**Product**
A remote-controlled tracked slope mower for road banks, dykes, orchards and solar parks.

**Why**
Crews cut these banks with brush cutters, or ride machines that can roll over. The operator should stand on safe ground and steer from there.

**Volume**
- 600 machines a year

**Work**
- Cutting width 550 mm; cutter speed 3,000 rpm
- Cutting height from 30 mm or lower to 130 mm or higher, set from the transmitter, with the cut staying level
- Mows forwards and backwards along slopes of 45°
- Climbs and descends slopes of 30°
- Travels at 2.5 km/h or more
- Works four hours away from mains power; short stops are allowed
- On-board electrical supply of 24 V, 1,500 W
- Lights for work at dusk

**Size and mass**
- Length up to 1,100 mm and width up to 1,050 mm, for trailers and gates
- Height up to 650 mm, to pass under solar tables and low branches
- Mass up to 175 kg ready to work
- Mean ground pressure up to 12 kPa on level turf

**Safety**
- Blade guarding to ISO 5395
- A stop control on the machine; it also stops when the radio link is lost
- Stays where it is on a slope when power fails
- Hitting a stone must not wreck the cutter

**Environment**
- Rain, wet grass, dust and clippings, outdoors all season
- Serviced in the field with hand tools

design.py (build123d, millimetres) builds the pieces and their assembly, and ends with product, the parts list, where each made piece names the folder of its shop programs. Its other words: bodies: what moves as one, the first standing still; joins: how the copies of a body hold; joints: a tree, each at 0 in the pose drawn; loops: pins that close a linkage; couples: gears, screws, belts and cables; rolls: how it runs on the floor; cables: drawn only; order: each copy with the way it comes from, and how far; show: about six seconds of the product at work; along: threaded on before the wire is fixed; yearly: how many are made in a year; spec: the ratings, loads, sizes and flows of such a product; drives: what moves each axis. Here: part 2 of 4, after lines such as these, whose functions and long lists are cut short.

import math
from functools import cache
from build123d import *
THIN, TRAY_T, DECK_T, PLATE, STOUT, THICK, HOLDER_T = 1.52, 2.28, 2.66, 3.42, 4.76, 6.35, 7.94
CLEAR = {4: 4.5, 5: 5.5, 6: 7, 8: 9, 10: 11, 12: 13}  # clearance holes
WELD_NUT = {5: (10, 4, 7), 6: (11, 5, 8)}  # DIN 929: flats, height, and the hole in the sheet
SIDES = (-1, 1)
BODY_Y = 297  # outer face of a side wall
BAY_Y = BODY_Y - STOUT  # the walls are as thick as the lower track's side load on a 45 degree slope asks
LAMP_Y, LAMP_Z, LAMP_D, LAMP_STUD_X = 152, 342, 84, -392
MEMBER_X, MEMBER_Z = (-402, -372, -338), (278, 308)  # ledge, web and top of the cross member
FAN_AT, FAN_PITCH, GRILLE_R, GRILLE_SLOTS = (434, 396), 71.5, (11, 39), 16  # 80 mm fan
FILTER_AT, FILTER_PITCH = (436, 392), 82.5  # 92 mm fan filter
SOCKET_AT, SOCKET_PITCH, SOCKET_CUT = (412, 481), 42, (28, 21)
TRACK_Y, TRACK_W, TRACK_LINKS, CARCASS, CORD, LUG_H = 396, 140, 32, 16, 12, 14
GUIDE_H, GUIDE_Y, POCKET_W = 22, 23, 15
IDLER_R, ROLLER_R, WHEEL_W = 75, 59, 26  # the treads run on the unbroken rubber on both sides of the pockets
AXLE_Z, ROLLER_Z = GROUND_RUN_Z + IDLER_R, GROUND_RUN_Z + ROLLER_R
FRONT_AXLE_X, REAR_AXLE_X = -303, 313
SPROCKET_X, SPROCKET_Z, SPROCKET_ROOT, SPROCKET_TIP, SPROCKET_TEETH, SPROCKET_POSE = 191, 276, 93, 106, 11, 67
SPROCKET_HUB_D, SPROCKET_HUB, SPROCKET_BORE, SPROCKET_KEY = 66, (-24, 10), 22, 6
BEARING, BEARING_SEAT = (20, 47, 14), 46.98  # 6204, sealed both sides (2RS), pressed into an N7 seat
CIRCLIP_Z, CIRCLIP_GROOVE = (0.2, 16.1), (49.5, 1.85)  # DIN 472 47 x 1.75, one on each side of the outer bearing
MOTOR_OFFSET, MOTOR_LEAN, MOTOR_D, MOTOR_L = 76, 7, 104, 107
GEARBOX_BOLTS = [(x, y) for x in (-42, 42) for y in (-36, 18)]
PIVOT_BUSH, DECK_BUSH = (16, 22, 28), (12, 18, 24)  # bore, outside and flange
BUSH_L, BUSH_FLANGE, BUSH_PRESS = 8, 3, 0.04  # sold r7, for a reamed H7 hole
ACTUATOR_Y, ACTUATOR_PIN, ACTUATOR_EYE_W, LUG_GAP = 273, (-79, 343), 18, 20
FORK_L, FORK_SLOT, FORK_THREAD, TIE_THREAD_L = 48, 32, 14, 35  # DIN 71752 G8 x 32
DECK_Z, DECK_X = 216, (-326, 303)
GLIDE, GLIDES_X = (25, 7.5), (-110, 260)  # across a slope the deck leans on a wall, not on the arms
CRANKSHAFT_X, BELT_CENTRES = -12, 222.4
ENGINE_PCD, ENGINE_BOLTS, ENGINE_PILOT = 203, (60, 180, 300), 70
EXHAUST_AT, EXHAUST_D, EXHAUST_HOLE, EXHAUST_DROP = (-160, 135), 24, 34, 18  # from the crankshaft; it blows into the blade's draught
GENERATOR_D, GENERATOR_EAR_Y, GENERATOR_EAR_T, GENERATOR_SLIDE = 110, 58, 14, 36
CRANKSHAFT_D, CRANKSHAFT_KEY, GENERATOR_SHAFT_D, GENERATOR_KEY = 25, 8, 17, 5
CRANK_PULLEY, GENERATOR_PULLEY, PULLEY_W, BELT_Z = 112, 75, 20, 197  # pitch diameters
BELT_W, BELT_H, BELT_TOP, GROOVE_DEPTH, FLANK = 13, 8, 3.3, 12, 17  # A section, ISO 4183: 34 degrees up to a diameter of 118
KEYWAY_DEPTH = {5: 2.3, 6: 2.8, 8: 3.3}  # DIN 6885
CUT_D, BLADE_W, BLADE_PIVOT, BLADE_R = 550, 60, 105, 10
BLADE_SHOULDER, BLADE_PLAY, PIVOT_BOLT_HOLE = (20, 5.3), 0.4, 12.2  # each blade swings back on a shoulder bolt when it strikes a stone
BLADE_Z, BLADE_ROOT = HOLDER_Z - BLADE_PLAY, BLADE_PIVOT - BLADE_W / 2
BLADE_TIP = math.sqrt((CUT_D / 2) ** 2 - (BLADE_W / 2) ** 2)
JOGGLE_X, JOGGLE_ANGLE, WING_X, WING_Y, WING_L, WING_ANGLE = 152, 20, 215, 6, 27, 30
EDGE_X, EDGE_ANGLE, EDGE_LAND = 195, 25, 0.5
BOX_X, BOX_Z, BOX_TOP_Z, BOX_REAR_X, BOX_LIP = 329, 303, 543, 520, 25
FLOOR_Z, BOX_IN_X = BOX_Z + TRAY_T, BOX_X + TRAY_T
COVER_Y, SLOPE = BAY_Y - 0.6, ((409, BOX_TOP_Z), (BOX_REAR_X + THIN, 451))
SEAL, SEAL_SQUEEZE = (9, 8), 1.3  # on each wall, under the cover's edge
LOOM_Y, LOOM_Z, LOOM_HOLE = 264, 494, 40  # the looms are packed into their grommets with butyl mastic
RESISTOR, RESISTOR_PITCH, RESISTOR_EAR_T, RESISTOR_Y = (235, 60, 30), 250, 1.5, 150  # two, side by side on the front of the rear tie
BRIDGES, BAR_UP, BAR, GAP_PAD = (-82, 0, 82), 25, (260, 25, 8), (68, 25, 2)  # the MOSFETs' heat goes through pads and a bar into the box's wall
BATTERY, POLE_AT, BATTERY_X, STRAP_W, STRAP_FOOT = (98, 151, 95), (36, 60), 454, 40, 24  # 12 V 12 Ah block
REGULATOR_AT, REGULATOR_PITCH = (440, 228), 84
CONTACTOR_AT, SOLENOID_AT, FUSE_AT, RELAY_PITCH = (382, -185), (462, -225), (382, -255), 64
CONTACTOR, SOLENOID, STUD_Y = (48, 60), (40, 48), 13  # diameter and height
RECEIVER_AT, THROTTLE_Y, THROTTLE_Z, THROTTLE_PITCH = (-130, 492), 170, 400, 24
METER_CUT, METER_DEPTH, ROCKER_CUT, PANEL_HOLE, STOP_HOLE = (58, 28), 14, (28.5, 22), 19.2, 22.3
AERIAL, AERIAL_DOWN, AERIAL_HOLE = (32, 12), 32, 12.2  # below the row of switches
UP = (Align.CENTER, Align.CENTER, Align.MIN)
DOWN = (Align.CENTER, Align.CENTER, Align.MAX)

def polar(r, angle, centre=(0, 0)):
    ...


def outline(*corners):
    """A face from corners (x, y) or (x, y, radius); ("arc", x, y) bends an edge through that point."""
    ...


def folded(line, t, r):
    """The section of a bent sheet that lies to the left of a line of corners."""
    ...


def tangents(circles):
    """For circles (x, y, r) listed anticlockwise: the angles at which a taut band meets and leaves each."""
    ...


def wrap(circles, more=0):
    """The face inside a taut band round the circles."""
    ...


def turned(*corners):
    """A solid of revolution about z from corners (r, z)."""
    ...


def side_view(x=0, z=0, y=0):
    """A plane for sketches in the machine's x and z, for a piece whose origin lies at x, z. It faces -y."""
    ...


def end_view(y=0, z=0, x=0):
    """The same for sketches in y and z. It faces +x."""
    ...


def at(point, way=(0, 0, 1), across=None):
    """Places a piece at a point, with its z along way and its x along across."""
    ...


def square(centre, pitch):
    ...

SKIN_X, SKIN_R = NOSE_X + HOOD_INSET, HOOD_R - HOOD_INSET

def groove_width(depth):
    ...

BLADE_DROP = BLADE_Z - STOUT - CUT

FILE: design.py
def blade_blank():
    """The formed blade before its edge is ground. The origin lies on the crankshaft, in the blade's top face."""
    w, low = BLADE_W / 2, -STOUT - BLADE_DROP
    ramp = JOGGLE_X + BLADE_DROP / math.tan(math.radians(JOGGLE_ANGLE))
    with BuildPart() as blade:
        extrude(Plane.XZ * folded([(BLADE_ROOT - 1, -STOUT), (JOGGLE_X, -STOUT), (ramp, low), (BLADE_TIP, low)], STOUT, BLADE_R), w, both=True)
        with BuildSketch():
            add(outline((WING_X - 24, w), (WING_X - 12, WING_Y - 8, 6), (WING_X, WING_Y - 8, 5), (WING_X, WING_Y - 2), (WING_X, w)))
            with Locations((WING_X, WING_Y - 4)):
                Rectangle(CUT_D, BLADE_W, align=(Align.MIN, Align.MIN))
            add(outline((BLADE_PIVOT, w), (BLADE_ROOT - 1, w), (BLADE_ROOT - 1, -w), (BLADE_PIVOT, -w), ("arc", BLADE_ROOT, 0)))
            with Locations((BLADE_PIVOT, 0)):
                Circle((BLADE_SHOULDER[0] + BLADE_PLAY) / 2)
        extrude(amount=low, mode=Mode.SUBTRACT)
        wing = folded([(WING_Y - 5, low), (WING_Y, low), polar(WING_L, WING_ANGLE, (WING_Y, low))], STOUT, BLADE_R)
        extrude(end_view(x=WING_X) * wing, BLADE_TIP - WING_X)
    return blade.part


def make_blade():
    edge = (-BLADE_W / 2, EDGE_LAND - STOUT - BLADE_DROP)
    with BuildPart() as blade:
        add(blade_blank())
        extrude(end_view(x=EDGE_X) * outline(edge, polar(15, EDGE_ANGLE, edge), (edge[0], edge[1] + 10)), CUT_D / 2, mode=Mode.SUBTRACT)
    return blade.part


# ---------------------------------------------------------------- bought: track
TRACK_WHEELS = [(FRONT_AXLE_X, AXLE_Z, IDLER_R), (REAR_AXLE_X, AXLE_Z, IDLER_R), (SPROCKET_X, SPROCKET_Z, SPROCKET_ROOT)]
TREAD_TOP = ((-12, 17), (-4, 17), (-3, 29), (7, 41), (19, 44), (19, 52), (6, 53), (-2, 66), (-11, 65), (-4, 47), (-13, 31))
TREAD_FOOT = ((-19, 12), (4, 12), (5, 25), (12, 34), (26, 37), (26, 59), (11, 61), (5, 69.5), (-19, 69.5), (-13, 47), (-21, 33))


def track_links():
    """A plane on the track's inner face at each steel core: x along the track, z outward."""
    arcs, legs = tangents(TRACK_WHEELS), []
    for k in (2, 0, 1):
        (x, z, r), (a, b), after = TRACK_WHEELS[k], arcs[k], TRACK_WHEELS[(k + 1) % 3]
        legs += [((x, z, r), a, math.radians(b - a) * (r + CORD), True), ((x, z, r), b, math.dist(polar(r, b, (x, z)), polar(after[2], b, after[:2])), False)]
    length = sum(leg[2] for leg in legs)
    pitch = length / TRACK_LINKS
    first = math.radians((SPROCKET_POSE - arcs[2][0]) % 360) * (SPROCKET_ROOT + CORD) + pitch / 2
    for link in range(TRACK_LINKS):
        for kind, run in (("core", first + link * pitch), ("pocket", first + (link + 0.5) * pitch)):
            run %= length
            for (x, z, r), angle, size, round_ in legs:
                if run <= size:
                    break
                run -= size
            angle += math.degrees(run / (r + CORD)) * round_
            px, pz = polar(0 if round_ else run, angle + 90, polar(r, angle, (x, z)))
            (nx, nz), (tx, tz) = polar(1, angle), polar(1, angle + 90)
            yield kind, Plane((px, 0, pz - AXLE_Z), (tx, 0, tz), (nx, 0, nz))


def frustum(foot, top, z0, z1):
    return Solid.make_loft([Wire.make_polygon([(x, y, z) for x, y in ring]) for ring, z in ((foot, z0), (top, z1))], ruled=True)


def oblong(a, b, y=0):
    return [(-a / 2, y - b / 2), (a / 2, y - b / 2), (a / 2, y + b / 2), (-a / 2, y + b / 2)]


def make_track():
    view, places = side_view(0, AXLE_Z), list(track_links())
    cores, pockets = ([plane.location for kind, plane in places if kind == name] for name in ("core", "pocket"))
    lug = frustum(TREAD_FOOT, TREAD_TOP, CARCASS - 4.5, CARCASS + LUG_H)
    lugs = [lug, lug.rotate(Axis.Z, 180)]
    guides = [frustum(oblong(22, 20, s * (GUIDE_Y + 1)), oblong(9, 10, s * (GUIDE_Y + 1)), 1, -GUIDE_H) for s in SIDES]
    pocket, recess = frustum(oblong(39, POCKET_W), oblong(28, POCKET_W), -3, CARCASS - 2), frustum(oblong(30, 20), oblong(32, 22), CARCASS - 1, CARCASS + 1)
    star = [(5, 0), (12, 6.5), (0, 2.5), (-12, 6.5), (-5, 0), (-12, -6.5), (0, -2.5), (12, -6.5)]
    pocket = pocket.fuse(frustum(star, star, CARCASS - 3, CARCASS), recess)  # a slit in its skin lets the mud out
    with BuildPart() as track:
        extrude(view * (wrap(TRACK_WHEELS, CARCASS) - wrap(TRACK_WHEELS, 6)), TRACK_W / 2, both=True)
        extrude(view * (wrap(TRACK_WHEELS, 8) - wrap(TRACK_WHEELS)), GUIDE_Y + 16, both=True)
        add([solid.moved(place) for place in cores for solid in lugs + guides], clean=False)
        add([pocket.moved(place) for place in pockets] + [Solid.make_box(900, 200, 5, Plane((-450, -100, -AXLE_Z - 5)))], mode=Mode.SUBTRACT, clean=False)
    return track.part


# ---------------------------------------------------------------- bought: gearmotor (z is the output shaft, the wall lies at z = 0)
GEARBOX_T, GEARBOX_NOSE, OUTPUT_D, BRAKE_L = 24, 73, 28, 19
OUTLETS = {"motor": (29, 17), "brake": (-29, 9)}  # place and size; the leads leave the end cap, and so pass the wall ahead of the motor
HUB_SEAT = TRACK_Y - BODY_Y + SPROCKET_HUB[0]
HUB_END = TRACK_Y - BODY_Y + SPROCKET_HUB[1]


def make_gearbox_case():
    with BuildPart() as case:
        extrude(wrap([(0, 0, 64), (0, MOTOR_OFFSET, 57)]), GEARBOX_T)
        chamfer(case.edges().group_by(Axis.Z)[-1], 2)
        add(turned((0, GEARBOX_T), (52, GEARBOX_T), (49, 58, 8), (28, 58), (26, GEARBOX_NOSE), (0, GEARBOX_NOSE)))
        with BuildSketch(Plane.XY.offset(14)):
            add(wrap([(0, 0, 59), (0, MOTOR_OFFSET, 19)]))
        extrude(amount=7, mode=Mode.SUBTRACT)
        add(turned((0, 21), (44, 21), (44, 52), (OUTPUT_D / 2 + 0.1, 52), (OUTPUT_D / 2 + 0.1, GEARBOX_NOSE), (0, GEARBOX_NOSE)), mode=Mode.SUBTRACT)
        with Locations((0, 0, 4)):
            Cylinder(10.1, 10, align=UP, mode=Mode.SUBTRACT)
        with Locations((0, MOTOR_OFFSET)):
            Cylinder(7.6, 14, align=UP, mode=Mode.SUBTRACT)
            with Locations((0, 0, GEARBOX_T)), PolarLocations(46, 3, 18, 216):
                Cylinder(4, 3, align=DOWN, mode=Mode.SUBTRACT)
        with Locations(*GEARBOX_BOLTS):
            Cylinder(4, 13.5, align=UP, mode=Mode.SUBTRACT)
    return case.part


def key_seat(d, key, length, z):
    """The cutter for a shaft's key seat, toward +x."""
    return Solid.extrude(Plane.YZ.offset(d / 2 + KEYWAY_DEPTH[key] - KEY_H[key] - 0.2) * wrap([(0, z - length / 2 + key / 2, key / 2), (0, z + length / 2 - key / 2, key / 2)]), (key, 0, 0))


KEY_H, KEY_L = {5: 5, 6: 6, 8: 7}, {5: 16, 6: 28, 8: 40}


def make_gearbox_output():
    with BuildPart() as shaft:
        r, end = SPROCKET_BORE / 2 - 0.01, HUB_END - 1
        add(turned((0, 4.2), (10, 4.2), (10, 14.2), (58, 14.2), (58, 20.8), (OUTPUT_D / 2, 20.8), (OUTPUT_D / 2, HUB_SEAT), (r, HUB_SEAT), (r, end), (6, end), (6, end + 19), (5, end + 20), (0, end + 20)))
        add(key_seat(SPROCKET_BORE, SPROCKET_KEY, KEY_L[SPROCKET_KEY], (HUB_SEAT + HUB_END) / 2), mode=Mode.SUBTRACT)
    return shaft.part


def make_motor_case():
    r, end = MOTOR_D / 2, BRAKE_L - MOTOR_L
    with BuildPart() as case:
        add(turned((7.6, 0), (r, 0), (r, end), (7.6, end), (7.6, end + 6), (38.6, end + 6), (38.6, -6), (7.6, -6)))
    return case.part


def make_motor_armature():
    end = BRAKE_L - MOTOR_L
    with BuildPart() as armature:
        add(turned((0, 20.8), (17, 20.8), (17, 14.2), (7.5, 14.2), (7.5, -8), (38, -8), (38, end + 22), (18, end + 22), (18, end + 7), (7.5, end + 7), (7.5, end - 3), (36, end - 3), (36, end - 6), (0, end - 6)))
    return armature.part


def make_motor_brake():
    r, start = MOTOR_D / 2, BRAKE_L - MOTOR_L
    with BuildPart() as brake:
        add(turned((r, start), (r, 6 - MOTOR_L, 2), (r - 12, 5 - MOTOR_L), (20, 5 - MOTOR_L), (18, -MOTOR_L), (0, -MOTOR_L), (0, start - 6.3), (37, start - 6.3), (37, start)))
        with Locations((0, 0, -MOTOR_L)), PolarLocations(r - 9, 6, 30):
            Cylinder(5, 7, align=UP)
        for x, d in OUTLETS.values():
            with Locations((x, 0, -MOTOR_L)):
                Cylinder(d / 2, 7, align=UP)
    return brake.part


def parallel_key(width):
    with BuildPart() as key:
        extrude(Plane.YZ * wrap([(0, (width - KEY_L[width]) / 2, width / 2), (0, (KEY_L[width] - width) / 2, width / 2)]), KEY_H[width])
    return key.part


def key_place(d, key, z):
    return Location((d / 2 + KEYWAY_DEPTH[key] - KEY_H[key] - 0.2, 0, z))


# ---------------------------------------------------------------- bought: lift actuator (x runs from the rear pin to the rod)
ACTUATOR_W, ACTUATOR_GEARS, ACTUATOR_TUBE, ACTUATOR_CAP, ACTUATOR_MOTOR, ACTUATOR_ROD = 36, (14, 31), 122, 134, (38, 107), 20


def make_actuator_case():
    w = ACTUATOR_W / 2
    with BuildPart() as case:
        seam, top = sum(ACTUATOR_GEARS) / 2, ACTUATOR_MOTOR[0] + 2
        for start, end, r in ((ACTUATOR_GEARS[0], seam - 0.4, w), (seam - 0.4, seam + 0.4, w - 0.6), (seam + 0.4, ACTUATOR_GEARS[1], w)):  # gear cover, gasket and plate
            extrude(Plane.YZ.offset(start) * outline((-r, -r, 6), (r, -r, 6), (r, top), ("arc", 0, top + r), (-r, top)), end - start)
        for x, way, z in ((ACTUATOR_GEARS[0], -1, -13), (ACTUATOR_GEARS[0], -1, top + 4), (ACTUATOR_GEARS[1], 1, 20)):  # screw heads
            with Locations(*[at((x, s * (w - 4), z), (way, 0, 0)) for s in SIDES]):
                Cylinder(2.6, 2, align=UP)
        extrude(Plane.YZ.offset(ACTUATOR_GEARS[1]) * outline((1 - w, -17, 3), (w - 1, -17, 3), (w - 1, 17, 13), (1 - w, 17, 13)), ACTUATOR_TUBE - ACTUATOR_GEARS[1])
        with BuildSketch(Plane.XZ):
            add(wrap([(0, 0, 9), (ACTUATOR_GEARS[0] + 2, 0, 10)]))
            Circle(4.1, mode=Mode.SUBTRACT)
        extrude(amount=ACTUATOR_EYE_W / 2, both=True)
        with Locations(at((ACTUATOR_GEARS[1], 0, ACTUATOR_MOTOR[0]), (1, 0, 0))):
            Cylinder(w - 0.3, 7, align=UP)
        with Locations(at((ACTUATOR_GEARS[1] + 2, 0, 0), (1, 0, 0))):
            Cylinder(ACTUATOR_ROD / 2 + 0.1, ACTUATOR_TUBE, align=UP, mode=Mode.SUBTRACT)
    return case.part


ACTUATOR_CAN = ACTUATOR_MOTOR[1] - ACTUATOR_GEARS[1] - 11


def make_actuator_motor():
    with BuildPart() as motor:
        Cylinder(ACTUATOR_W / 2, ACTUATOR_CAN, align=UP)
    return motor.part


def make_actuator_end_bell():
    with BuildPart() as bell:
        add(turned((0, 0), (ACTUATOR_W / 2, 0), (ACTUATOR_W / 2, 4, 1.5), (6, 4), (5, 7), (0, 7)))
        with Locations((0, 0, 4)), PolarLocations(12, 2, 45):
            Cylinder(2.5, 1.5, align=UP)
    return bell.part


def make_actuator_cap():
    w = ACTUATOR_W / 2
    with BuildPart() as cap:
        with BuildSketch(Plane.YZ):
            add(outline((-w, -18, 4), (w, -18, 4), (w, 18, 14), (-w, 18, 14)))
            Circle(ACTUATOR_ROD / 2 + 0.05, mode=Mode.SUBTRACT)
        extrude(amount=ACTUATOR_CAP - ACTUATOR_TUBE)
    return cap.part


def make_actuator_rod():
    with BuildPart() as bar:
        with BuildSketch(Plane.YZ.offset(9)):
            Circle(ACTUATOR_ROD / 2)
        extrude(amount=-122)
        with Locations(*[(0, s * 14.5, 0) for s in SIDES]):
            Box(44, 10, 30, mode=Mode.SUBTRACT)
        Cylinder(4.1, 30, rotation=(90, 0, 0), mode=Mode.SUBTRACT)
    return bar.part


def make_fork_end():
    """DIN 71752 G8 x 32: the pin lies along z, and the rod leaves along x."""
    with BuildPart() as fork:
        with BuildSketch():
            add(outline((-10, -8, 5), (FORK_SLOT + 4, -8), (FORK_SLOT + 4, 8), (-10, 8, 5)))
            Circle(4.1, mode=Mode.SUBTRACT)
        extrude(amount=8, both=True)
        with Locations(at((FORK_SLOT, 0, 0), (1, 0, 0))):
            Cylinder(7, FORK_L - FORK_SLOT, align=UP)
            Cylinder(4, FORK_L - FORK_SLOT, align=UP, mode=Mode.SUBTRACT)
        Box(2 * FORK_SLOT, 20, 8, mode=Mode.SUBTRACT)
    return fork.part


# ---------------------------------------------------------------- bought: engine and generator (z = 0 on the deck)
ENGINE_H, FLYWHEEL_Z, RECOIL_Z, GENERATOR_H = 236, 132, 200, 122
PULLEY_TOP = BELT_Z + PULLEY_W / 2 - DECK_Z
CRANKSHAFT_END = -70  # it ends 2 inside the blade holder
MUFFLER_AT = (-140, 80, 86)
CRANK_KEY_Z, OIL_NECK, FUEL_NECK, STARTER_AT = -33, (34, 156), (122, -88), (52, -122)


def make_engine_block():
    with BuildPart() as block:
        add(turned((0, -6), (ENGINE_PILOT / 2, -6), (ENGINE_PILOT / 2, 0), (80, 0), (92, 30, 10), (92, 108, 12), (70, FLYWHEEL_Z), (0, FLYWHEEL_Z)))
        for angle in ENGINE_BOLTS:
            extrude(wrap([(*polar(70, angle), 22), (*polar(ENGINE_PCD / 2, angle), 13)]), 22)
        extrude(Plane.YZ.offset(-70) * outline((-42, 44, 14), (42, 44, 14), (42, 122, 14), (-42, 122, 14)), -135)
        for x in range(-104, -196, -10):  # cooling fins
            extrude(Plane.YZ.offset(x) * outline((-56, 32, 8), (56, 32, 8), (56, 130, 8), (-56, 130, 8)), -3)
        extrude(Plane.YZ.offset(-205) * outline((-38, 48, 12), (38, 48, 12), (38, 118, 12), (-38, 118, 12)), -26, taper=8)
        with Locations((*STARTER_AT, 24)):
            Cylinder(31, FLYWHEEL_Z - 24, align=UP)
            with Locations((-12, 30, 70)):
                Box(40, 50, 30)
        with Locations((-150, -75, 86)):  # carburettor
            Box(44, 70, 46)
        with Locations((-150, 58, 86)):  # exhaust port
            Box(30, 44, 30)
        with Locations((*OIL_NECK, 40)):
            Cylinder(11, 122, align=UP)
        extrude(Plane.XY.offset(36) * wrap([(30, 76, 12), (*OIL_NECK, 12)]), 20)
        add(turned((0, -6), (15.1, -6), (15.1, 10), (72, 10), (72, 112), (15.1, 112), (15.1, FLYWHEEL_Z), (0, FLYWHEEL_Z)), mode=Mode.SUBTRACT)
        with Locations(*[polar(ENGINE_PCD / 2, a) for a in ENGINE_BOLTS]):
            Cylinder(4, 20, align=UP, mode=Mode.SUBTRACT)
    return block.part


def make_crankshaft():
    r = CRANKSHAFT_D / 2 - 0.01
    with BuildPart() as shaft:
        add(turned((5, CRANKSHAFT_END), (r - 1, CRANKSHAFT_END), (r, CRANKSHAFT_END + 1), (r, PULLEY_TOP), (15, PULLEY_TOP), (15, 10.2), (50, 10.2), (50, 30), (15, 30), (15, 92), (50, 92), (50, 111.8), (15, 111.8),
                   (15, FLYWHEEL_Z + 8), (88, FLYWHEEL_Z + 8), (88, FLYWHEEL_Z + 36), (0, FLYWHEEL_Z + 36), (0, CRANKSHAFT_END + 24), (5, CRANKSHAFT_END + 24)))
        add(key_seat(CRANKSHAFT_D, CRANKSHAFT_KEY, KEY_L[CRANKSHAFT_KEY], CRANK_KEY_Z), mode=Mode.SUBTRACT)
    return shaft.part


def make_engine_shroud():
    """Fan shroud with recoil starter, fuel tank and air filter."""
    plan = [(0, 0, 118), (-170, 0, 62)]
    with BuildPart() as shroud:
        extrude(Plane.XY.offset(FLYWHEEL_Z) * wrap(plan), RECOIL_Z - FLYWHEEL_Z)
        chamfer(shroud.edges().group_by(Axis.Z)[-1], 12)
        add(turned((0, RECOIL_Z), (100, RECOIL_Z), (100, RECOIL_Z + 6), (84, ENGINE_H, 8), (0, ENGINE_H)))
        with BuildPart() as tank:
            extrude(Plane.XY.offset(FLYWHEEL_Z + 4) * outline((78, -138, 15), (170, -128, 45), (170, 128, 45), (78, 138, 15)), 72)
            fillet(tank.edges().group_by(Axis.Z)[-1], 12)
        with BuildPart() as filter_box:
            extrude(Plane.XY.offset(104) * outline((-190, -172, 30), (-52, -180, 24), (-52, -110, 18), (-190, -110, 18)), 98)
            fillet(filter_box.edges().group_by(Axis.Z)[-1], 16)
        with Locations((-120, -100, 160)):
            Box(70, 44, 40)
        with Locations((*FUEL_NECK, 200)):
            Cylinder(20, 16, align=UP)
            with Locations((0, 0, 14)):
                Cylinder(29, 16, align=UP)
        with Locations(Location((70, 84, 212), (0, 0, 50))):  # pull handle
            Box(34, 16, 14, align=UP)
            with Locations((22, 0, 12)):
                Cylinder(9, 76, rotation=(90, 0, 0))
        with Locations((0, 0, FLYWHEEL_Z)):
            Cylinder(94, 52, align=UP, mode=Mode.SUBTRACT)
        with Locations((0, 0, ENGINE_H)), PolarLocations(76, 24):
            Box(34, 10, 22, align=DOWN, mode=Mode.SUBTRACT)
        with Locations((0, 0, ENGINE_H)), PolarLocations(46, 12):
            Box(18, 12, 8, align=DOWN, mode=Mode.SUBTRACT)
    return shroud.part


def make_muffler():
    with BuildPart() as muffler:
        Box(124, 86, 84, align=(Align.CENTER, Align.MIN, Align.CENTER))
        fillet(muffler.edges(), 14)
        with Locations(at((0, 86, 0), (0, 1, 0))), GridLocations(14, 0, 7, 1):  # the heat guard's slots
            Box(6, 48, 6, mode=Mode.SUBTRACT)
        with Locations(Vector(*EXHAUST_AT, -EXHAUST_DROP) - Vector(MUFFLER_AT)):  # down pipe
            Cylinder(EXHAUST_D / 2, MUFFLER_AT[2], align=UP)
            Cylinder(EXHAUST_D / 2 - 1.5, MUFFLER_AT[2], align=UP, mode=Mode.SUBTRACT)
    return muffler.part


def make_oil_cap():
    with BuildPart() as cap:
        add(turned((0, 0), (21, 0), (21, 14, 4), (0, 14)))
        with Locations((0, 0, 14)):
            Box(34, 6, 10, align=UP)
    return cap.part


def make_generator_case():
    with BuildPart() as case:
        add(turned((10.1, 0), (GENERATOR_D / 2, 0), (GENERATOR_D / 2, GENERATOR_H, 8), (0, GENERATOR_H), (0, GENERATOR_H - 8), (10.1, GENERATOR_H - 8), (10.1, 100), (36.5, 100), (36.5, 20), (10.1, 20)))
        for s in SIDES:
            extrude(wrap([(0, s * 36, 24), (0, s * GENERATOR_EAR_Y, 13)]), GENERATOR_EAR_T)
        with Locations(*[(0, s * GENERATOR_EAR_Y) for s in SIDES]):
            Cylinder(CLEAR[8] / 2, GENERATOR_EAR_T, align=UP, mode=Mode.SUBTRACT)
            Cylinder(6, 3, align=UP, mode=Mode.SUBTRACT)  # for a carriage bolt's neck
            with Locations((0, 0, GENERATOR_EAR_T)):  # room for a socket
                Cylinder(10.5, GENERATOR_H, align=UP, mode=Mode.SUBTRACT)
        with Locations((0, 0, GENERATOR_H)), PolarLocations(34, 18):
            Box(22, 5, 5, align=DOWN, mode=Mode.SUBTRACT)
    return case.part


def make_generator_rotor():
    r, end = GENERATOR_SHAFT_D / 2 - 0.01, PULLEY_TOP - PULLEY_W + 0.5
    with BuildPart() as rotor:
        add(turned((3, end), (r, end), (r, PULLEY_TOP), (10, PULLEY_TOP), (10, 20.2), (36, 20.2), (36, 99.8), (10, 99.8), (10, 112), (0, 112), (0, end + 14), (3, end + 14)))
        add(key_seat(GENERATOR_SHAFT_D, GENERATOR_KEY, KEY_L[GENERATOR_KEY], BELT_Z - DECK_Z), mode=Mode.SUBTRACT)
    return rotor.part


def make_v_belt():
    path = wrap([(0, 0, CRANK_PULLEY / 2), (BELT_CENTRES, 0, GENERATOR_PULLEY / 2)]).outer_wire()
    top, low = BELT_W / 2 - 0.02, groove_width(BELT_H) / 2 - 0.02
    section = outline((BELT_TOP, -top), (BELT_TOP, top), (BELT_TOP - BELT_H, low), (BELT_TOP - BELT_H, -low))
    with BuildPart() as belt:
        sweep(Plane((-CRANK_PULLEY / 2, 0, 0), (-1, 0, 0), (0, 1, 0)) * section, path)
    return belt.part


# ---------------------------------------------------------------- bought: lamps and electrics
LAMP_FOOT = LAMP_Z - MEMBER_Z[0] - PLATE
LAMP_STUD = SKIN_X - LAMP_STUD_X


def make_lamp_housing():
    """z looks forward from the nose's face, and x points down to the foot."""
    r = LAMP_D / 2
    with BuildPart() as housing:
        add(turned((0, -27), (r - 12, -27), (r, -16), (r, 4, 1), (r - 4, 4), (r - 4, -12), (0, -12)))
        with Locations((r - 3, 0, LAMP_STUD)):
            Box(LAMP_FOOT - r + 3, 24, 14, align=(Align.MIN, Align.CENTER, Align.CENTER))
        with Locations(at((LAMP_FOOT, 0, LAMP_STUD), (1, 0, 0))):
            Cylinder(3, 16, align=UP)
    return housing.part


def make_lamp_reflector():
    with BuildPart() as reflector:
        Cylinder(LAMP_D / 2 - 4, 15, align=UP)
        with Locations((0, 0, 15)), Locations((0, 0), *[polar(24.5, a) for a in range(0, 360, 60)]):
            Cone(3, 11.5, 10, align=DOWN, mode=Mode.SUBTRACT)
    return reflector.part


def make_lamp_lens():
    r = LAMP_D / 2 - 4
    with BuildPart() as lens:
        add(turned((r - 2, 0), (r, 0), (r, 3), ("arc", r / 2, 6), (0, 7), (0, 5), ("arc", r / 2, 4), (r - 2, 1.5)))
    return lens.part


FAN_T, SCREEN_T, FILTER_T, SOCKET_T = 25, 2, 4, 3
FAN_Y = BAY_Y - SCREEN_T


def make_fan_frame():
    with BuildPart() as frame:
        with BuildSketch():
            RectangleRounded(80, 80, 4)
            Circle(38.2, mode=Mode.SUBTRACT)
            with Locations(*square((0, 0), FAN_PITCH)):
                Circle(2.15, mode=Mode.SUBTRACT)
        extrude(amount=FAN_T)
        with BuildSketch():
            Circle(17.5)
            with PolarLocations(0, 2, 45, 180):
                Rectangle(78, 3)
        extrude(amount=3)
        Cylinder(4, 18, align=UP)
    return frame.part


def make_fan_rotor():
    with BuildPart() as rotor:
        add(turned((4.05, 3.3), (17.5, 3.3), (17.5, 23, 2), (0, 23), (0, 18.2), (4.05, 18.2)))
        with Locations((0, 0, 13)), PolarLocations(26, 7):
            Box(20, 17, 1.2, rotation=(40, 0, 0))
    return rotor.part


def make_fan_screen():
    with BuildPart() as screen:
        with BuildSketch():
            RectangleRounded(80, 80, 4)
            with Locations(*square((0, 0), FAN_PITCH)):
                Circle(CLEAR[4] / 2, mode=Mode.SUBTRACT)
            for k in range(-8, 9):
                with Locations((4 * k, 0)):
                    Rectangle(3, 2 * math.sqrt(37**2 - (4 * k) ** 2), mode=Mode.SUBTRACT)
        extrude(amount=SCREEN_T)
    return screen.part


def make_fan_filter():
    with BuildPart() as guard:
        with BuildSketch():
            RectangleRounded(96, 96, 4)
            with Locations(*square((0, 0), FILTER_PITCH)):
                Circle(CLEAR[4] / 2, mode=Mode.SUBTRACT)
        extrude(amount=FILTER_T)
        with BuildSketch():
            RectangleRounded(74, 80, 2)
        extrude(amount=7)
        with GridLocations(5.4, 0, 13, 1):
            Box(2.6, 74, 7, align=UP, mode=Mode.SUBTRACT)
    return guard.part


def make_charging_socket():
    with BuildPart() as socket:
        with BuildSketch():
            add(wrap([(-SOCKET_PITCH / 2, 0, 6), (0, 0, 14)]))
            add(wrap([(0, 0, 14), (SOCKET_PITCH / 2, 0, 6)]))
            with GridLocations(SOCKET_PITCH, 0, 2, 1):
                Circle(CLEAR[4] / 2, mode=Mode.SUBTRACT)
        extrude(amount=SOCKET_T)
        with BuildSketch():
            RectangleRounded(30, 27, 3)
        extrude(amount=9)
        with Locations((0, 13, 6)):  # the cap's hinge
            Cylinder(3, 32, rotation=(0, 90, 0))
        with BuildSketch():
            RectangleRounded(SOCKET_CUT[0] - 0.6, SOCKET_CUT[1] - 0.6, 3)
        extrude(amount=-22)
    return socket.part


def make_battery():
    with BuildPart() as battery:
        Box(*BATTERY, align=UP)
        fillet(battery.edges(), 2)
        with Locations(*[(s * POLE_AT[0], POLE_AT[1], BATTERY[2]) for s in SIDES]):
            Cylinder(5.5, 5, align=UP)
    return battery.part


def make_pole_boot():
    """It grips a pole, and the cable leaves along x."""
    with BuildPart() as boot:
        extrude(outline((20, -7), (20, 7), (0, 7), ("arc", -7, 0), (0, -7)), 13)
        fillet(boot.edges().group_by(Axis.Z)[-1], 1.5)
        Cylinder(5.3, 11, align=UP, mode=Mode.SUBTRACT)
        Box(20, 9, 11, align=(Align.MIN, Align.CENTER, Align.MIN), mode=Mode.SUBTRACT)
    return boot.part


def make_brake_resistor():
    with BuildPart() as resistor:
        Box(*RESISTOR, align=UP)
        chamfer(resistor.edges().filter_by(Axis.X).group_by(Axis.Z)[-1], 5)
        with BuildSketch():
            RectangleRounded(RESISTOR_PITCH + 15, 24, 4)
            with GridLocations(RESISTOR_PITCH, 0, 2, 1):
                Circle(3.5, mode=Mode.SUBTRACT)
        extrude(amount=RESISTOR_EAR_T)
    return resistor.part


def make_gap_pad():
    with BuildPart() as pad:
        Box(*GAP_PAD, align=UP)
    return pad.part


def make_cover_seal():
    inset, (top_x, top), (rear, knee) = THIN - SEAL_SQUEEZE, *SLOPE
    line = [(rear - inset, BOX_Z + BOX_LIP), (rear - inset, knee), (top_x, top - inset), (BOX_IN_X, top - inset)]
    with BuildPart() as seal:
        extrude(side_view(BOX_X, BOX_TOP_Z) * folded(line, SEAL[0], 3), SEAL[1] / 2, both=True)
    return seal.part


def make_aerial():
    d, height = AERIAL
    with BuildPart() as aerial:
        add(turned((0, height), (d / 2 - 2, height, 5), (d / 2, 0), (6, 0), (6, -10), (5.5, -10.5), (0, -10.5)))
    return aerial.part


def make_cable_gland():
    with BuildPart() as gland:
        add([hexagon(19, 3.5, 8.2), turned((4.1, -8), (7.4, -8), (8, -7.4), (8, 0), (7.6, 0), (7.6, 5.5), (10.6, 5.5), (10.6, 19), (10.05, 20.1), (7.6, 25), (4.1, 25))])
    return gland.part


def footed(pitch, width):
    """The foot of a unit that two M5 screws hold to the floor."""
    with BuildPart() as foot:
        with BuildSketch():
            RectangleRounded(pitch + 14, width, 4)
            with GridLocations(pitch, 0, 2, 1):
                Circle(CLEAR[5] / 2, mode=Mode.SUBTRACT)
        extrude(amount=3)
    return foot.part


def make_regulator():
    with BuildPart() as regulator:
        add(footed(REGULATOR_PITCH, 84))
        Box(66, 84, 38, align=UP)
        with Locations((0, 0, 20)), GridLocations(0, 9, 1, 9):
            Box(66, 5.5, 18, align=UP, mode=Mode.SUBTRACT)
    return regulator.part


def relay(d, height):
    with BuildPart() as unit:
        add(footed(RELAY_PITCH, 24))
        Cylinder(d / 2, height - 14, align=UP)
        with Locations((0, 0, height - 14)):
            Box(d - 4, d + 4, 14, align=UP)
        with Locations(*[(0, s * STUD_Y, height) for s in SIDES]):
            Cylinder(3, 14, align=UP)
            Cylinder(5.5, 5, align=UP)
    return unit.part


def make_contactor():
    return relay(*CONTACTOR)


def make_starter_solenoid():
    return relay(*SOLENOID)

def fuse_holder(pitch, width):
    with BuildPart() as holder:
        add(footed(pitch, width))
        Box(pitch - 16, width, 24, align=UP)
    return holder.part


def make_receiver():
    with BuildPart() as receiver:
        Box(47, 26, 15, align=UP)
        fillet(receiver.edges().filter_by(Axis.Z), 3)
    return receiver.part


def make_hand_throttle():
    """The origin lies on the box's front wall, between the two screws."""
    with BuildPart() as throttle:
        extrude(Plane.XZ * outline((0, -21), (0, 21), (-54, 32), ("arc", -86, 0), (-54, -32)), 12, both=True)
        extrude(Plane.XZ * wrap([(-54, 20, 8), (-58, 68, 5)]), 3, both=True)
        with Locations(at((-58, -24, 70), (0, 1, 0))):
            add(turned((0, 0), (8, 0, 3), (8, 48, 3), (0, 48)))
        with Locations(*[at((0, 0, s * THROTTLE_PITCH / 2), (-1, 0, 0)) for s in SIDES]):
            Cylinder(2.5, 12, align=UP, mode=Mode.SUBTRACT)
    return throttle.part


def make_loom_clip():
    with BuildPart() as clip:
        with BuildSketch(Plane.YZ):
            with Locations((-18, 7)):
                Circle(7)
            with Locations((-18, 0)):
                Rectangle(25, 2, align=(Align.MIN, Align.MIN))
            with Locations((-18, 7)):
                Circle(6, mode=Mode.SUBTRACT)
        extrude(amount=6, both=True)
        Cylinder(CLEAR[5] / 2, 6, mode=Mode.SUBTRACT)
    return clip.part


def tie_mount(bore, height):
    with BuildPart() as holder:
        with BuildSketch():
            RectangleRounded(28, 28, 3)
        extrude(amount=2)
        with BuildSketch(Plane.YZ):
            add(outline((-5, 0), (5, 0), (5, height), (-5, height)))
            with Locations((0, height)):
                Circle(bore / 2 + 1.3)
                Circle(bore / 2, mode=Mode.SUBTRACT)
        extrude(amount=2.4, both=True)
    return holder.part


def make_grommet():
    r, flange = LOOM_HOLE / 2, 2.2
    with BuildPart() as grommet:
        add(turned((r - 4, flange), (r + 4, flange, 0.9), (r + 4, 0, 0.9), (r, 0), (r, -TRAY_T), (r + 4, -TRAY_T, 0.9), (r + 4, -TRAY_T - flange, 0.9), (r - 4, -TRAY_T - flange)))
    return grommet.part


def make_battery_meter():
    a, b = METER_CUT[0] - 0.3, METER_CUT[1] - 0.3
    with BuildPart() as meter:
        Box(a + 4, b + 4, 2.2, align=UP)
        Box(a, b, METER_DEPTH, align=DOWN)
        extrude(Plane.YZ * outline((-b / 2 - 0.7, -THIN - 0.1), (-b / 2, -8), (b / 2, -8), (b / 2 + 0.7, -THIN - 0.1)), 4, both=True)  # snap wedges
        with Locations((0, 0, 2.2)):
            Box(42, 14, 0.8, align=DOWN, mode=Mode.SUBTRACT)
    return meter.part


# ---------------------------------------------------------------- bought: standard parts
PITCH = {4: 0.7, 5: 0.8, 6: 1, 8: 1.25, 10: 1.5, 12: 1.75}
FLANGE_HEAD = {6: (10, 6.6, 14.2), 8: (13, 8.1, 18), 10: (15, 9.2, 22.3), 12: (16, 11.5, 26.6)}  # DIN 6921: flats, height, flange
NUT = {4: (7, 3.2, 5), 5: (8, 4.7, 6.3), 6: (10, 5.2, 7), 8: (13, 6.8, 9.5), 10: (16, 8.4, 11.4), 12: (18, 10.8, 14.4)}  # flats, height, height with insert
PIN_HEAD = {8: (14, 3), 16: (25, 4.5)}  # ISO 2341: diameter and height
E_CLIP, PIVOT_PIN_L, PIVOT_GROOVE = (12, 23, 1.3), 72, 67.6  # DIN 6799: groove, outside, thickness


def shank(d, length):
    return turned((0, 0), (d / 2, 0), (d / 2, 0.6 - length), (d / 2 - 0.6, -length), (0, -length))


def hexagon(flats, height, bore=0):
    with BuildPart() as prism:
        with BuildSketch():
            RegularPolygon(flats / 2, 6, major_radius=False)
        extrude(amount=height)
        add(turned((bore / 2, 0), (0.6 * flats, 0), (0.6 * flats, height - 0.07 * flats), (0.48 * flats, height), (bore / 2, height)), mode=Mode.INTERSECT)
    return prism.part


def flange_bolt(d, length):
    flats, height, flange = FLANGE_HEAD[d]
    with BuildPart() as bolt:
        add([hexagon(flats, height), shank(d, length), turned((0, 0), (flange / 2, 0), (flange / 2, 0.16 * d), (flats / 2 - 0.2, 0.36 * d), (0, 0.36 * d))])
    return bolt.part


def hex_bolt(length):
    with BuildPart() as bolt:
        add([hexagon(13, 5.3), shank(8, length)])
    return bolt.part


def socket_head(d, height, key, z=0):
    with BuildPart() as head:
        add(turned((0, z), (d / 2, z), (d / 2, z + height - 0.5), (d / 2 - 0.5, z + height), (0, z + height)))
        with BuildSketch(Plane.XY.offset(z + height)):
            RegularPolygon(key / 2, 6, major_radius=False)
        extrude(amount=-0.55 * height, mode=Mode.SUBTRACT)
    return head.part


def make_flap_screw():
    with BuildPart() as screw:
        add([socket_head(10, 6, 5), shank(6, 20)])
    return screw.part


def make_blade_bolt():
    d, length = BLADE_SHOULDER
    with BuildPart() as bolt:
        add([shank(12, 25), Location((0, 0, length)) * hexagon(24, 6), turned((0, 0), (d / 2, 0), (d / 2, length), (16, length), (16, length + 1.5), (12, length + 2.5), (0, length + 2.5))])
    return bolt.part


def make_carriage_bolt():
    with BuildPart() as bolt:
        add([turned((0, 0), (10, 0), ("arc", 5.5, 3.3), (0, 4.5)), shank(8, 30)])
        Box(8.2, 8.2, 5, align=DOWN)
    return bolt.part


def make_button_screw():
    with BuildPart() as screw:
        add([turned((0, 0), (5.25, 0), (5.25, 0.5), ("arc", 4.2, 2.1), (2.4, 3.3), (0, 3.3)), shank(6, 12)])
        with BuildSketch(Plane.XY.offset(3.3)):
            RegularPolygon(2, 6, major_radius=False)
        extrude(amount=-2, mode=Mode.SUBTRACT)
    return screw.part


def make_weld_stud():
    with BuildPart() as stud:
        add(turned((0, 0), (3.25, 0), (3.25, 1), (2.5, 1), (2.5, 11.5), (2, 12), (0, 12)))
    return stud.part


def make_glide():
    d, height = GLIDE
    with BuildPart() as glide:
        add([turned((0, 0), (d / 2, 0), (d / 2, height - 2), (d / 2 - 3, height), (0, height)), shank(6, 12)])
    return glide.part


def pan_screw(d, length):
    r, height = {4: (4, 3.1), 5: (4.75, 3.7)}[d]
    with BuildPart() as screw:
        add([turned((0, 0), (r, 0), (r, 0.45 * height), ("arc", 0.87 * r, 0.8 * height), (0.6 * r, height), (0, height)), shank(d, length)])
        with Locations((0, 0, height)), PolarLocations(0, 2, 0, 180):
            Box(d, 0.22 * d, 0.6 * height, align=DOWN, mode=Mode.SUBTRACT)
    return screw.part


def nut(d):
    return hexagon(*NUT[d][:2], d)


def lock_nut(d):
    flats, height, whole = NUT[d]
    with BuildPart() as part:
        add([nut(d), turned((d / 2, height), (0.47 * flats, height), (0.4 * flats, whole), (d / 2, whole))])
    return part.part


def weld_nut(d):
    flats, height, hole = WELD_NUT[d]
    with BuildPart() as part:
        add([hexagon(flats, height, d), turned((d / 2, 0), (hole / 2 - 0.2, 0), (hole / 2 - 0.2, -0.4), (d / 2, -0.4))])
    return part.part


def ring(bore, outside, thickness):
    with BuildPart() as part:
        Cylinder(outside / 2, thickness, align=UP)
        Cylinder(bore / 2, thickness, align=UP, mode=Mode.SUBTRACT)
    return part.part


def flanged_bush(bore, seat, flange):
    outside = seat + BUSH_PRESS
    with BuildPart() as bush:
        add(turned((bore / 2, BUSH_FLANGE), (flange / 2, BUSH_FLANGE), (flange / 2, 0), (outside / 2, 0), (outside / 2, BUSH_FLANGE - BUSH_L + 0.4), (outside / 2 - 0.4, BUSH_FLANGE - BUSH_L), (bore / 2, BUSH_FLANGE - BUSH_L)))
    return bush.part


def headed_pin(d, length):
    head, height = PIN_HEAD[d]
    return turned((0, 0), (head / 2, 0), (head / 2, 0.7 * height), (head / 2 - 0.3 * height, height), (0, height)).fuse(shank(d - 0.05, length))


def clevis_pin(length):
    with BuildPart() as pin:
        add(headed_pin(8, length))
        with Locations((0, 0, 3.5 - length)):
            Cylinder(1, 8, rotation=(0, 90, 0), mode=Mode.SUBTRACT)
    return pin.part


def make_pivot_pin():
    groove, outside, thickness = E_CLIP
    with BuildPart() as pin:
        add(headed_pin(PIVOT_BUSH[0], PIVOT_PIN_L))
        with Locations((0, 0, -PIVOT_GROOVE - thickness - 0.05)):
            add(ring(groove, outside, thickness + 0.05), mode=Mode.SUBTRACT)
    return pin.part


def make_e_clip():
    with BuildPart() as clip:
        add(ring(*E_CLIP))
        Box(E_CLIP[1], 0.85 * E_CLIP[0], E_CLIP[2], align=(Align.MIN, Align.CENTER, Align.MIN), mode=Mode.SUBTRACT)
    return clip.part


def make_bearing_inner():
    return ring(BEARING[0], 28.6, BEARING[2])


def make_bearing_outer():
    with BuildPart() as outer:
        r, w = BEARING[1] / 2, BEARING[2]
        add(turned((14.4, 0.3), (19.5, 0.3), (19.5, 0), (r, 0), (r, w), (19.5, w), (19.5, w - 0.3), (14.4, w - 0.3)))
    return outer.part


def make_circlip():
    with BuildPart() as clip:
        with BuildSketch():
            Circle(CIRCLIP_GROOVE[0] / 2)
            with Locations((0, -0.9)):
                Circle(21.25, mode=Mode.SUBTRACT)
            with Locations(*[(s * 6.5, -21) for s in SIDES]):
                Circle(2.8)
                Circle(1.25, mode=Mode.SUBTRACT)
            with Locations((0, -22)):
                Rectangle(7.3, 10, mode=Mode.SUBTRACT)
        extrude(amount=1.75)
    return clip.part


# ---------------------------------------------------------------- bought: catalogue units
COTTER_D = 1.75  # diameter over both legs
COTTER_L = 16  # length from the eye's foot to the end of the short leg
COTTER_C = 3.5  # width of the eye
COTTER_B = 4  # height of the eye
COTTER_A = 2.5  # the long leg beyond the short one
COTTER_PIN = 8  # diameter of the pin or bolt that it goes through
COTTER_OPEN = 60  # angle by which each leg is bent


def make_cotter_pin():
    gap = 0.01 * COTTER_D  # half the play between the legs
    r = (COTTER_C - COTTER_D) / 2 + gap  # inside of the eye
    h = COTTER_B - COTTER_C / 2  # its centre
    r_foot = (h * h + gap * gap - r * r) / (2 * (r - gap))
    x, z = (r_foot + gap) * r / (r_foot + r), r_foot * h / (r_foot + r)
    with BuildPart() as pin:
        for side, length in ((1, COTTER_L + COTTER_A), (-1, COTTER_L)):
            with BuildSketch() as section:  # half-round wire, the flat inside
                Circle(COTTER_D / 2)
                with Locations((side * (gap - COTTER_D), 0)):
                    Rectangle(2 * COTTER_D, 2 * COTTER_D, mode=Mode.SUBTRACT)
            bend, turn = COTTER_D, math.radians(COTTER_OPEN)
            x_bent, z_bent = side * (gap + bend - bend * math.cos(turn)), -COTTER_PIN - bend * math.sin(turn)
            tail = length - COTTER_PIN - bend * turn
            with BuildLine(Plane.XZ) as leg:
                Line((side * gap, 0), (side * gap, -COTTER_PIN))
                TangentArc((side * gap, -COTTER_PIN), (x_bent, z_bent), tangent=(0, -1))
                Line((x_bent, z_bent), (x_bent + side * tail * math.sin(turn), z_bent - tail * math.cos(turn)))
            sweep(section.sketch, path=leg.line)
        with BuildLine(Plane.XZ) as eye_line:
            foot = TangentArc((-gap, 0), (-x, z), tangent=(0, 1))
            eye = TangentArc((-x, z), (x, z), tangent=foot % 1)
            TangentArc((x, z), (gap, 0), tangent=eye % 1)
        sweep(section.sketch, path=eye_line.line)
    return pin.part


ROCKER_SWITCH_L = 31  # rim length, in front of the panel
ROCKER_SWITCH_W = 25  # rim width
ROCKER_SWITCH_RIM = 2.2  # rim thickness
ROCKER_SWITCH_CUT_L = 28.5  # cut-out length
ROCKER_SWITCH_CUT_W = 22  # cut-out width
ROCKER_SWITCH_PANEL_MIN = 0.8  # thinnest panel
ROCKER_SWITCH_PANEL_MAX = 3  # thickest panel
ROCKER_SWITCH_DEPTH = 17  # body depth behind the panel's front, without the tabs
ROCKER_SWITCH_TILT = 8  # tilt of the rocker to either side
ROCKER_SWITCH_TAB_W = 6.3  # width of the push-on tabs
ROCKER_SWITCH_TAB_L = 9  # length of the tabs
ROCKER_SWITCH_TABS = [[0, 0], [10, 0]]  # tabs' places, x and y


def make_rocker_switch_housing():
    with BuildPart() as housing:
        with Locations((0, 0, ROCKER_SWITCH_RIM / 2)):
            Box(ROCKER_SWITCH_L, ROCKER_SWITCH_W, ROCKER_SWITCH_RIM)
        fillet(housing.edges().filter_by(Axis.Z), 1)
        chamfer(housing.faces().sort_by(Axis.Z)[-1].edges(), 0.5)
        with Locations((0, 0, -ROCKER_SWITCH_DEPTH / 2)):
            Box(ROCKER_SWITCH_CUT_L - 0.3, ROCKER_SWITCH_CUT_W - 0.3, ROCKER_SWITCH_DEPTH)
        with BuildSketch(Plane.XZ):  # snap wedges at both ends; their slopes take every panel thickness
            end = ROCKER_SWITCH_CUT_L / 2 - 0.2
            Polygon((end, -ROCKER_SWITCH_PANEL_MIN), (end + 0.75, -ROCKER_SWITCH_PANEL_MAX - 0.4), (end, -ROCKER_SWITCH_DEPTH * 0.65), align=None)
            mirror(about=Plane.YZ)
        extrude(amount=ROCKER_SWITCH_CUT_W * 0.22, both=True)
        with Locations((0, 0, -2.5 - ROCKER_SWITCH_L / 10)):  # well for the rocker
            Box(ROCKER_SWITCH_CUT_L - 2.3, ROCKER_SWITCH_CUT_W - 1.7, ROCKER_SWITCH_L, align=(Align.CENTER, Align.CENTER, Align.MIN), mode=Mode.SUBTRACT)
        with Locations(Location((0, 0, ROCKER_SWITCH_RIM / 2), (90, 0, 0))):
            Cylinder(0.65, ROCKER_SWITCH_CUT_W - 0.8, mode=Mode.SUBTRACT)  # the rocker's pivots snap in here
        with Locations(*[(x, y, -ROCKER_SWITCH_DEPTH - ROCKER_SWITCH_TAB_L / 2) for x, y in ROCKER_SWITCH_TABS]):
            Box(0.8, ROCKER_SWITCH_TAB_W, ROCKER_SWITCH_TAB_L)
        with Locations(*[Location((x, y, -ROCKER_SWITCH_DEPTH - ROCKER_SWITCH_TAB_L * 0.6), (0, 90, 0)) for x, y in ROCKER_SWITCH_TABS]):
            Cylinder(ROCKER_SWITCH_TAB_W / 7, 2, mode=Mode.SUBTRACT)
    return housing.part


def make_rocker_switch_rocker():
    r, slope = ROCKER_SWITCH_CUT_L / 2 - 1.3, math.tan(math.radians(ROCKER_SWITCH_TILT))
    top = ROCKER_SWITCH_RIM / 2 + 0.3  # height of the V's bottom above the pivot
    with BuildPart() as level:
        with BuildSketch(Plane.XZ):
            Circle(r)
            Polygon((0, top), (r, top + r * slope), (r, -2), (-r, -2), (-r, top + r * slope), align=None, mode=Mode.INTERSECT)
        extrude(amount=ROCKER_SWITCH_CUT_W / 2 - 1, both=True)
        with Locations(Location((0, 0, 0), (90, 0, 0))):
            Cylinder(0.6, ROCKER_SWITCH_CUT_W - 0.9)
        with BuildSketch(Plane(Location((0.55 * r, 0, top + 0.55 * r * slope), (0, -ROCKER_SWITCH_TILT, 0)))):
            Rectangle(r * 0.4, 0.6)  # I: on
        extrude(amount=-0.2, mode=Mode.SUBTRACT)
        with BuildSketch(Plane(Location((-0.55 * r, 0, top + 0.55 * r * slope), (0, ROCKER_SWITCH_TILT, 0)))):
            Circle(r * 0.2)  # O: off
            Circle(r * 0.2 - 0.5, mode=Mode.SUBTRACT)
        extrude(amount=-0.2, mode=Mode.SUBTRACT)
    with BuildPart() as rocker:
        with Locations(Location((0, 0, ROCKER_SWITCH_RIM / 2), (0, -ROCKER_SWITCH_TILT, 0))):
            add(level.part)
    return rocker.part


PILOT_LAMP_D = 19  # barrel's thread
PILOT_LAMP_HEAD = 22  # bezel diameter
PILOT_LAMP_HEADH = 2.2  # bezel height
PILOT_LAMP_LENS = 13  # lens diameter
PILOT_LAMP_DOME = 2  # lens stands above the bezel by
PILOT_LAMP_BARREL = 28  # barrel length behind the bezel
PILOT_LAMP_AF = 22  # nut across flats
PILOT_LAMP_NUT = 3  # nut thickness
PILOT_LAMP_PANEL = 2  # panel thickness that the nut is drawn for
PILOT_LAMP_WIRE = 1.6  # lead diameter, over the insulation


def make_pilot_lamp_bezel():
    with BuildPart() as bezel:
        Cylinder(PILOT_LAMP_HEAD / 2, PILOT_LAMP_HEADH, align=(Align.CENTER, Align.CENTER, Align.MIN))
        chamfer(bezel.edges().group_by(Axis.Z)[-1], 0.35 * PILOT_LAMP_HEADH)
        Cylinder(PILOT_LAMP_D / 2, PILOT_LAMP_BARREL, align=(Align.CENTER, Align.CENTER, Align.MAX))
        chamfer(bezel.edges().group_by(Axis.Z)[0], 0.4)
        with Locations((0, 0, PILOT_LAMP_HEADH)):
            Cylinder(PILOT_LAMP_LENS / 2, PILOT_LAMP_HEADH + 2, align=(Align.CENTER, Align.CENTER, Align.MAX), mode=Mode.SUBTRACT)
    return bezel.part


def make_pilot_lamp_lens():
    with BuildPart() as lens:
        with Locations((0, 0, -2)):
            Cylinder(PILOT_LAMP_LENS / 2 - 0.03, PILOT_LAMP_HEADH + PILOT_LAMP_DOME + 2, align=(Align.CENTER, Align.CENTER, Align.MIN))
        fillet(lens.edges().group_by(Axis.Z)[-1], 0.95 * PILOT_LAMP_DOME)
    return lens.part


def make_pilot_lamp_nut():
    with BuildPart() as nut:
        with BuildSketch(Plane.XY.offset(-PILOT_LAMP_PANEL - PILOT_LAMP_NUT)):
            RegularPolygon(PILOT_LAMP_AF / 2, 6, major_radius=False)
            Circle(PILOT_LAMP_D / 2 + 0.03, mode=Mode.SUBTRACT)
        extrude(amount=PILOT_LAMP_NUT)
    return nut.part


def make_pilot_lamp_leads():
    with BuildPart() as leads:
        with Locations((-PILOT_LAMP_D / 5, 0, -PILOT_LAMP_BARREL), (PILOT_LAMP_D / 5, 0, -PILOT_LAMP_BARREL)):
            Cylinder(PILOT_LAMP_WIRE / 2, 15, align=(Align.CENTER, Align.CENTER, Align.MAX))
    return leads.part


PANEL_PUSH_BUTTON_BARREL = 19  # barrel thread, major diameter
PANEL_PUSH_BUTTON_HEAD = 22  # head diameter
PANEL_PUSH_BUTTON_HEAD_H = 2  # head height
PANEL_PUSH_BUTTON_BUTTON = 14.5  # button diameter
PANEL_PUSH_BUTTON_RAISE = 0.3  # how far the button stands above the head
PANEL_PUSH_BUTTON_TRAVEL = 2.5  # button travel
PANEL_PUSH_BUTTON_THREAD_L = 16  # threaded length behind the panel's front
PANEL_PUSH_BUTTON_DEPTH = 30  # depth behind the panel's front, without the tabs
PANEL_PUSH_BUTTON_TABS = [[-4.75, 0], [0, 0], [4.75, 0]]  # tabs' places, x and y
PANEL_PUSH_BUTTON_TAB_L = 7  # tab length
PANEL_PUSH_BUTTON_NUT = 22  # nut across flats
PANEL_PUSH_BUTTON_PANEL = 2  # panel thickness for which the nut is drawn
PANEL_PUSH_BUTTON_RING = []  # diameter of the light ring, on lit sizes


def make_panel_push_button_body():
    with BuildPart() as body:
        with Locations((0, 0, PANEL_PUSH_BUTTON_HEAD_H / 2)):
            Cylinder(PANEL_PUSH_BUTTON_HEAD / 2, PANEL_PUSH_BUTTON_HEAD_H)
        chamfer(body.edges().sort_by(Axis.Z)[-1], 0.8)
        with Locations((0, 0, -PANEL_PUSH_BUTTON_THREAD_L / 2)):
            Cylinder(PANEL_PUSH_BUTTON_BARREL / 2, PANEL_PUSH_BUTTON_THREAD_L)
        with Locations((0, 0, -PANEL_PUSH_BUTTON_DEPTH / 2)):
            Cylinder(PANEL_PUSH_BUTTON_BARREL / 2 - 1, PANEL_PUSH_BUTTON_DEPTH)  # plastic switch block
        with Locations(*[(x, y, -PANEL_PUSH_BUTTON_DEPTH - PANEL_PUSH_BUTTON_TAB_L / 2) for x, y in PANEL_PUSH_BUTTON_TABS]):
            Box(0.5, 2.2 if PANEL_PUSH_BUTTON_BARREL < 14 else 2.8, PANEL_PUSH_BUTTON_TAB_L)
        with Locations(*[Location((x, y, -PANEL_PUSH_BUTTON_DEPTH - PANEL_PUSH_BUTTON_TAB_L + 2), (0, 90, 0)) for x, y in PANEL_PUSH_BUTTON_TABS]):
            Cylinder(0.6, 1, mode=Mode.SUBTRACT)
        for ring in PANEL_PUSH_BUTTON_RING:  # light ring round the button
            with Locations((0, 0, PANEL_PUSH_BUTTON_HEAD_H)):
                Cylinder(ring / 2, 0.5, mode=Mode.SUBTRACT)
        with Locations((0, 0, PANEL_PUSH_BUTTON_HEAD_H - 2.6 - PANEL_PUSH_BUTTON_TRAVEL)):
            Cylinder(PANEL_PUSH_BUTTON_BUTTON / 2 + 0.1, 9, align=(Align.CENTER, Align.CENTER, Align.MIN), mode=Mode.SUBTRACT)
    return body.part


def make_panel_push_button_button():
    with BuildPart() as button:
        with Locations((0, 0, PANEL_PUSH_BUTTON_HEAD_H - 2.5)):
            Cylinder(PANEL_PUSH_BUTTON_BUTTON / 2, 2.5 + PANEL_PUSH_BUTTON_RAISE, align=(Align.CENTER, Align.CENTER, Align.MIN))
        fillet(button.edges().sort_by(Axis.Z)[-1], 0.25)
    return button.part


def make_panel_push_button_nut():
    with BuildPart() as nut:
        with BuildSketch(Plane.XY.offset(-PANEL_PUSH_BUTTON_PANEL)):
            RegularPolygon(PANEL_PUSH_BUTTON_NUT / 2, 6, major_radius=False)
            Circle(PANEL_PUSH_BUTTON_BARREL / 2 + 0.04, mode=Mode.SUBTRACT)
        extrude(amount=-3)
    return nut.part


EMERGENCY_STOP_D = 22  # threaded body in the hole
EMERGENCY_STOP_COLLAR = 29.5  # collar diameter
EMERGENCY_STOP_COLLAR_H = 11  # collar height
EMERGENCY_STOP_HEAD = 30  # mushroom head diameter
EMERGENCY_STOP_HEAD_H = 19  # head height
EMERGENCY_STOP_RISE = 39  # head's top above the panel, without a key
EMERGENCY_STOP_TRAVEL = 5  # travel to the latch
EMERGENCY_STOP_KEY_D = 0  # lock barrel in the head, 0 for twist release
EMERGENCY_STOP_PANEL = 2  # panel thickness that it is drawn for
EMERGENCY_STOP_MAX_PANEL = 5  # thickest panel
EMERGENCY_STOP_NUT = 29  # fixing ring diameter
EMERGENCY_STOP_NUT_H = 6  # fixing ring height
EMERGENCY_STOP_DEEP = 47  # depth behind the panel's front, without solder tabs
EMERGENCY_STOP_BLOCK_W = 10  # width of one contact block
EMERGENCY_STOP_BLOCK_L = 38  # length of the contact blocks
EMERGENCY_STOP_BLOCKS = 2  # contact blocks side by side
EMERGENCY_STOP_SCREW = 5.5  # head of a terminal screw, turned from behind (0: solder tabs)
EMERGENCY_STOP_TERM_W = 0  # solder tab's width (0: screw terminals)
EMERGENCY_STOP_TERM_T = 0  # solder tab's thickness
EMERGENCY_STOP_TERM_L = 0  # solder tab's length


def make_emergency_stop_body():
    with BuildPart() as body:
        Cylinder(EMERGENCY_STOP_COLLAR / 2, EMERGENCY_STOP_COLLAR_H, align=(Align.CENTER, Align.CENTER, Align.MIN))
        fillet(body.edges().group_by(Axis.Z)[-1], 1.2)
        Cylinder(EMERGENCY_STOP_D / 2, EMERGENCY_STOP_MAX_PANEL + EMERGENCY_STOP_NUT_H + 2, rotation=(180, 0, 0), align=(Align.CENTER, Align.CENTER, Align.MIN))
        with Locations((0, 0, EMERGENCY_STOP_COLLAR_H)):
            Cylinder(0.41 * EMERGENCY_STOP_D + 0.15, 2 * EMERGENCY_STOP_TRAVEL + 2, mode=Mode.SUBTRACT)  # the head's stem slides here
    return body.part


def make_emergency_stop_head():
    with BuildPart() as head:
        with Locations((0, 0, EMERGENCY_STOP_RISE - EMERGENCY_STOP_HEAD_H / 2)):
            Cylinder(EMERGENCY_STOP_HEAD / 2, EMERGENCY_STOP_HEAD_H)
        fillet(head.edges().group_by(Axis.Z)[-1], 0.5 * EMERGENCY_STOP_HEAD_H)
        fillet(head.edges().group_by(Axis.Z)[0], 1.5)
        with Locations((0, 0, EMERGENCY_STOP_COLLAR_H - 0.8)):
            Cylinder(0.41 * EMERGENCY_STOP_D, EMERGENCY_STOP_RISE - EMERGENCY_STOP_COLLAR_H - 2, align=(Align.CENTER, Align.CENTER, Align.MIN))
        if EMERGENCY_STOP_KEY_D:
            with Locations((0, 0, EMERGENCY_STOP_RISE - 1)):
                Cylinder(EMERGENCY_STOP_KEY_D / 2, 5, align=(Align.CENTER, Align.CENTER, Align.MIN))
            with Locations((0, 0, EMERGENCY_STOP_RISE + 4)):
                Box(2, 0.55 * EMERGENCY_STOP_KEY_D, 6, mode=Mode.SUBTRACT)  # keyway
        else:
            with BuildSketch(Plane.XY.offset(EMERGENCY_STOP_RISE)):  # arrows that show the way to turn
                for a in (0, 120, 240):
                    SlotArc(CenterArc((0, 0), 0.19 * EMERGENCY_STOP_HEAD, a, 60), 0.035 * EMERGENCY_STOP_HEAD)
                    with Locations(Location((0.19 * EMERGENCY_STOP_HEAD * math.cos(math.radians(a)), 0.19 * EMERGENCY_STOP_HEAD * math.sin(math.radians(a)), 0), (0, 0, a + 30))):
                        RegularPolygon(0.07 * EMERGENCY_STOP_HEAD, 3)
            extrude(amount=-0.7, mode=Mode.SUBTRACT)
    return head.part


def make_emergency_stop_nut():
    with BuildPart() as nut:
        with Locations((0, 0, -EMERGENCY_STOP_PANEL - EMERGENCY_STOP_NUT_H / 2)):
            Cylinder(EMERGENCY_STOP_NUT / 2, EMERGENCY_STOP_NUT_H)
            with PolarLocations(EMERGENCY_STOP_NUT / 2, 12):
                Cylinder(0.05 * EMERGENCY_STOP_NUT, EMERGENCY_STOP_NUT_H, mode=Mode.SUBTRACT)
            Cylinder(EMERGENCY_STOP_D / 2, EMERGENCY_STOP_NUT_H, mode=Mode.SUBTRACT)
    return nut.part
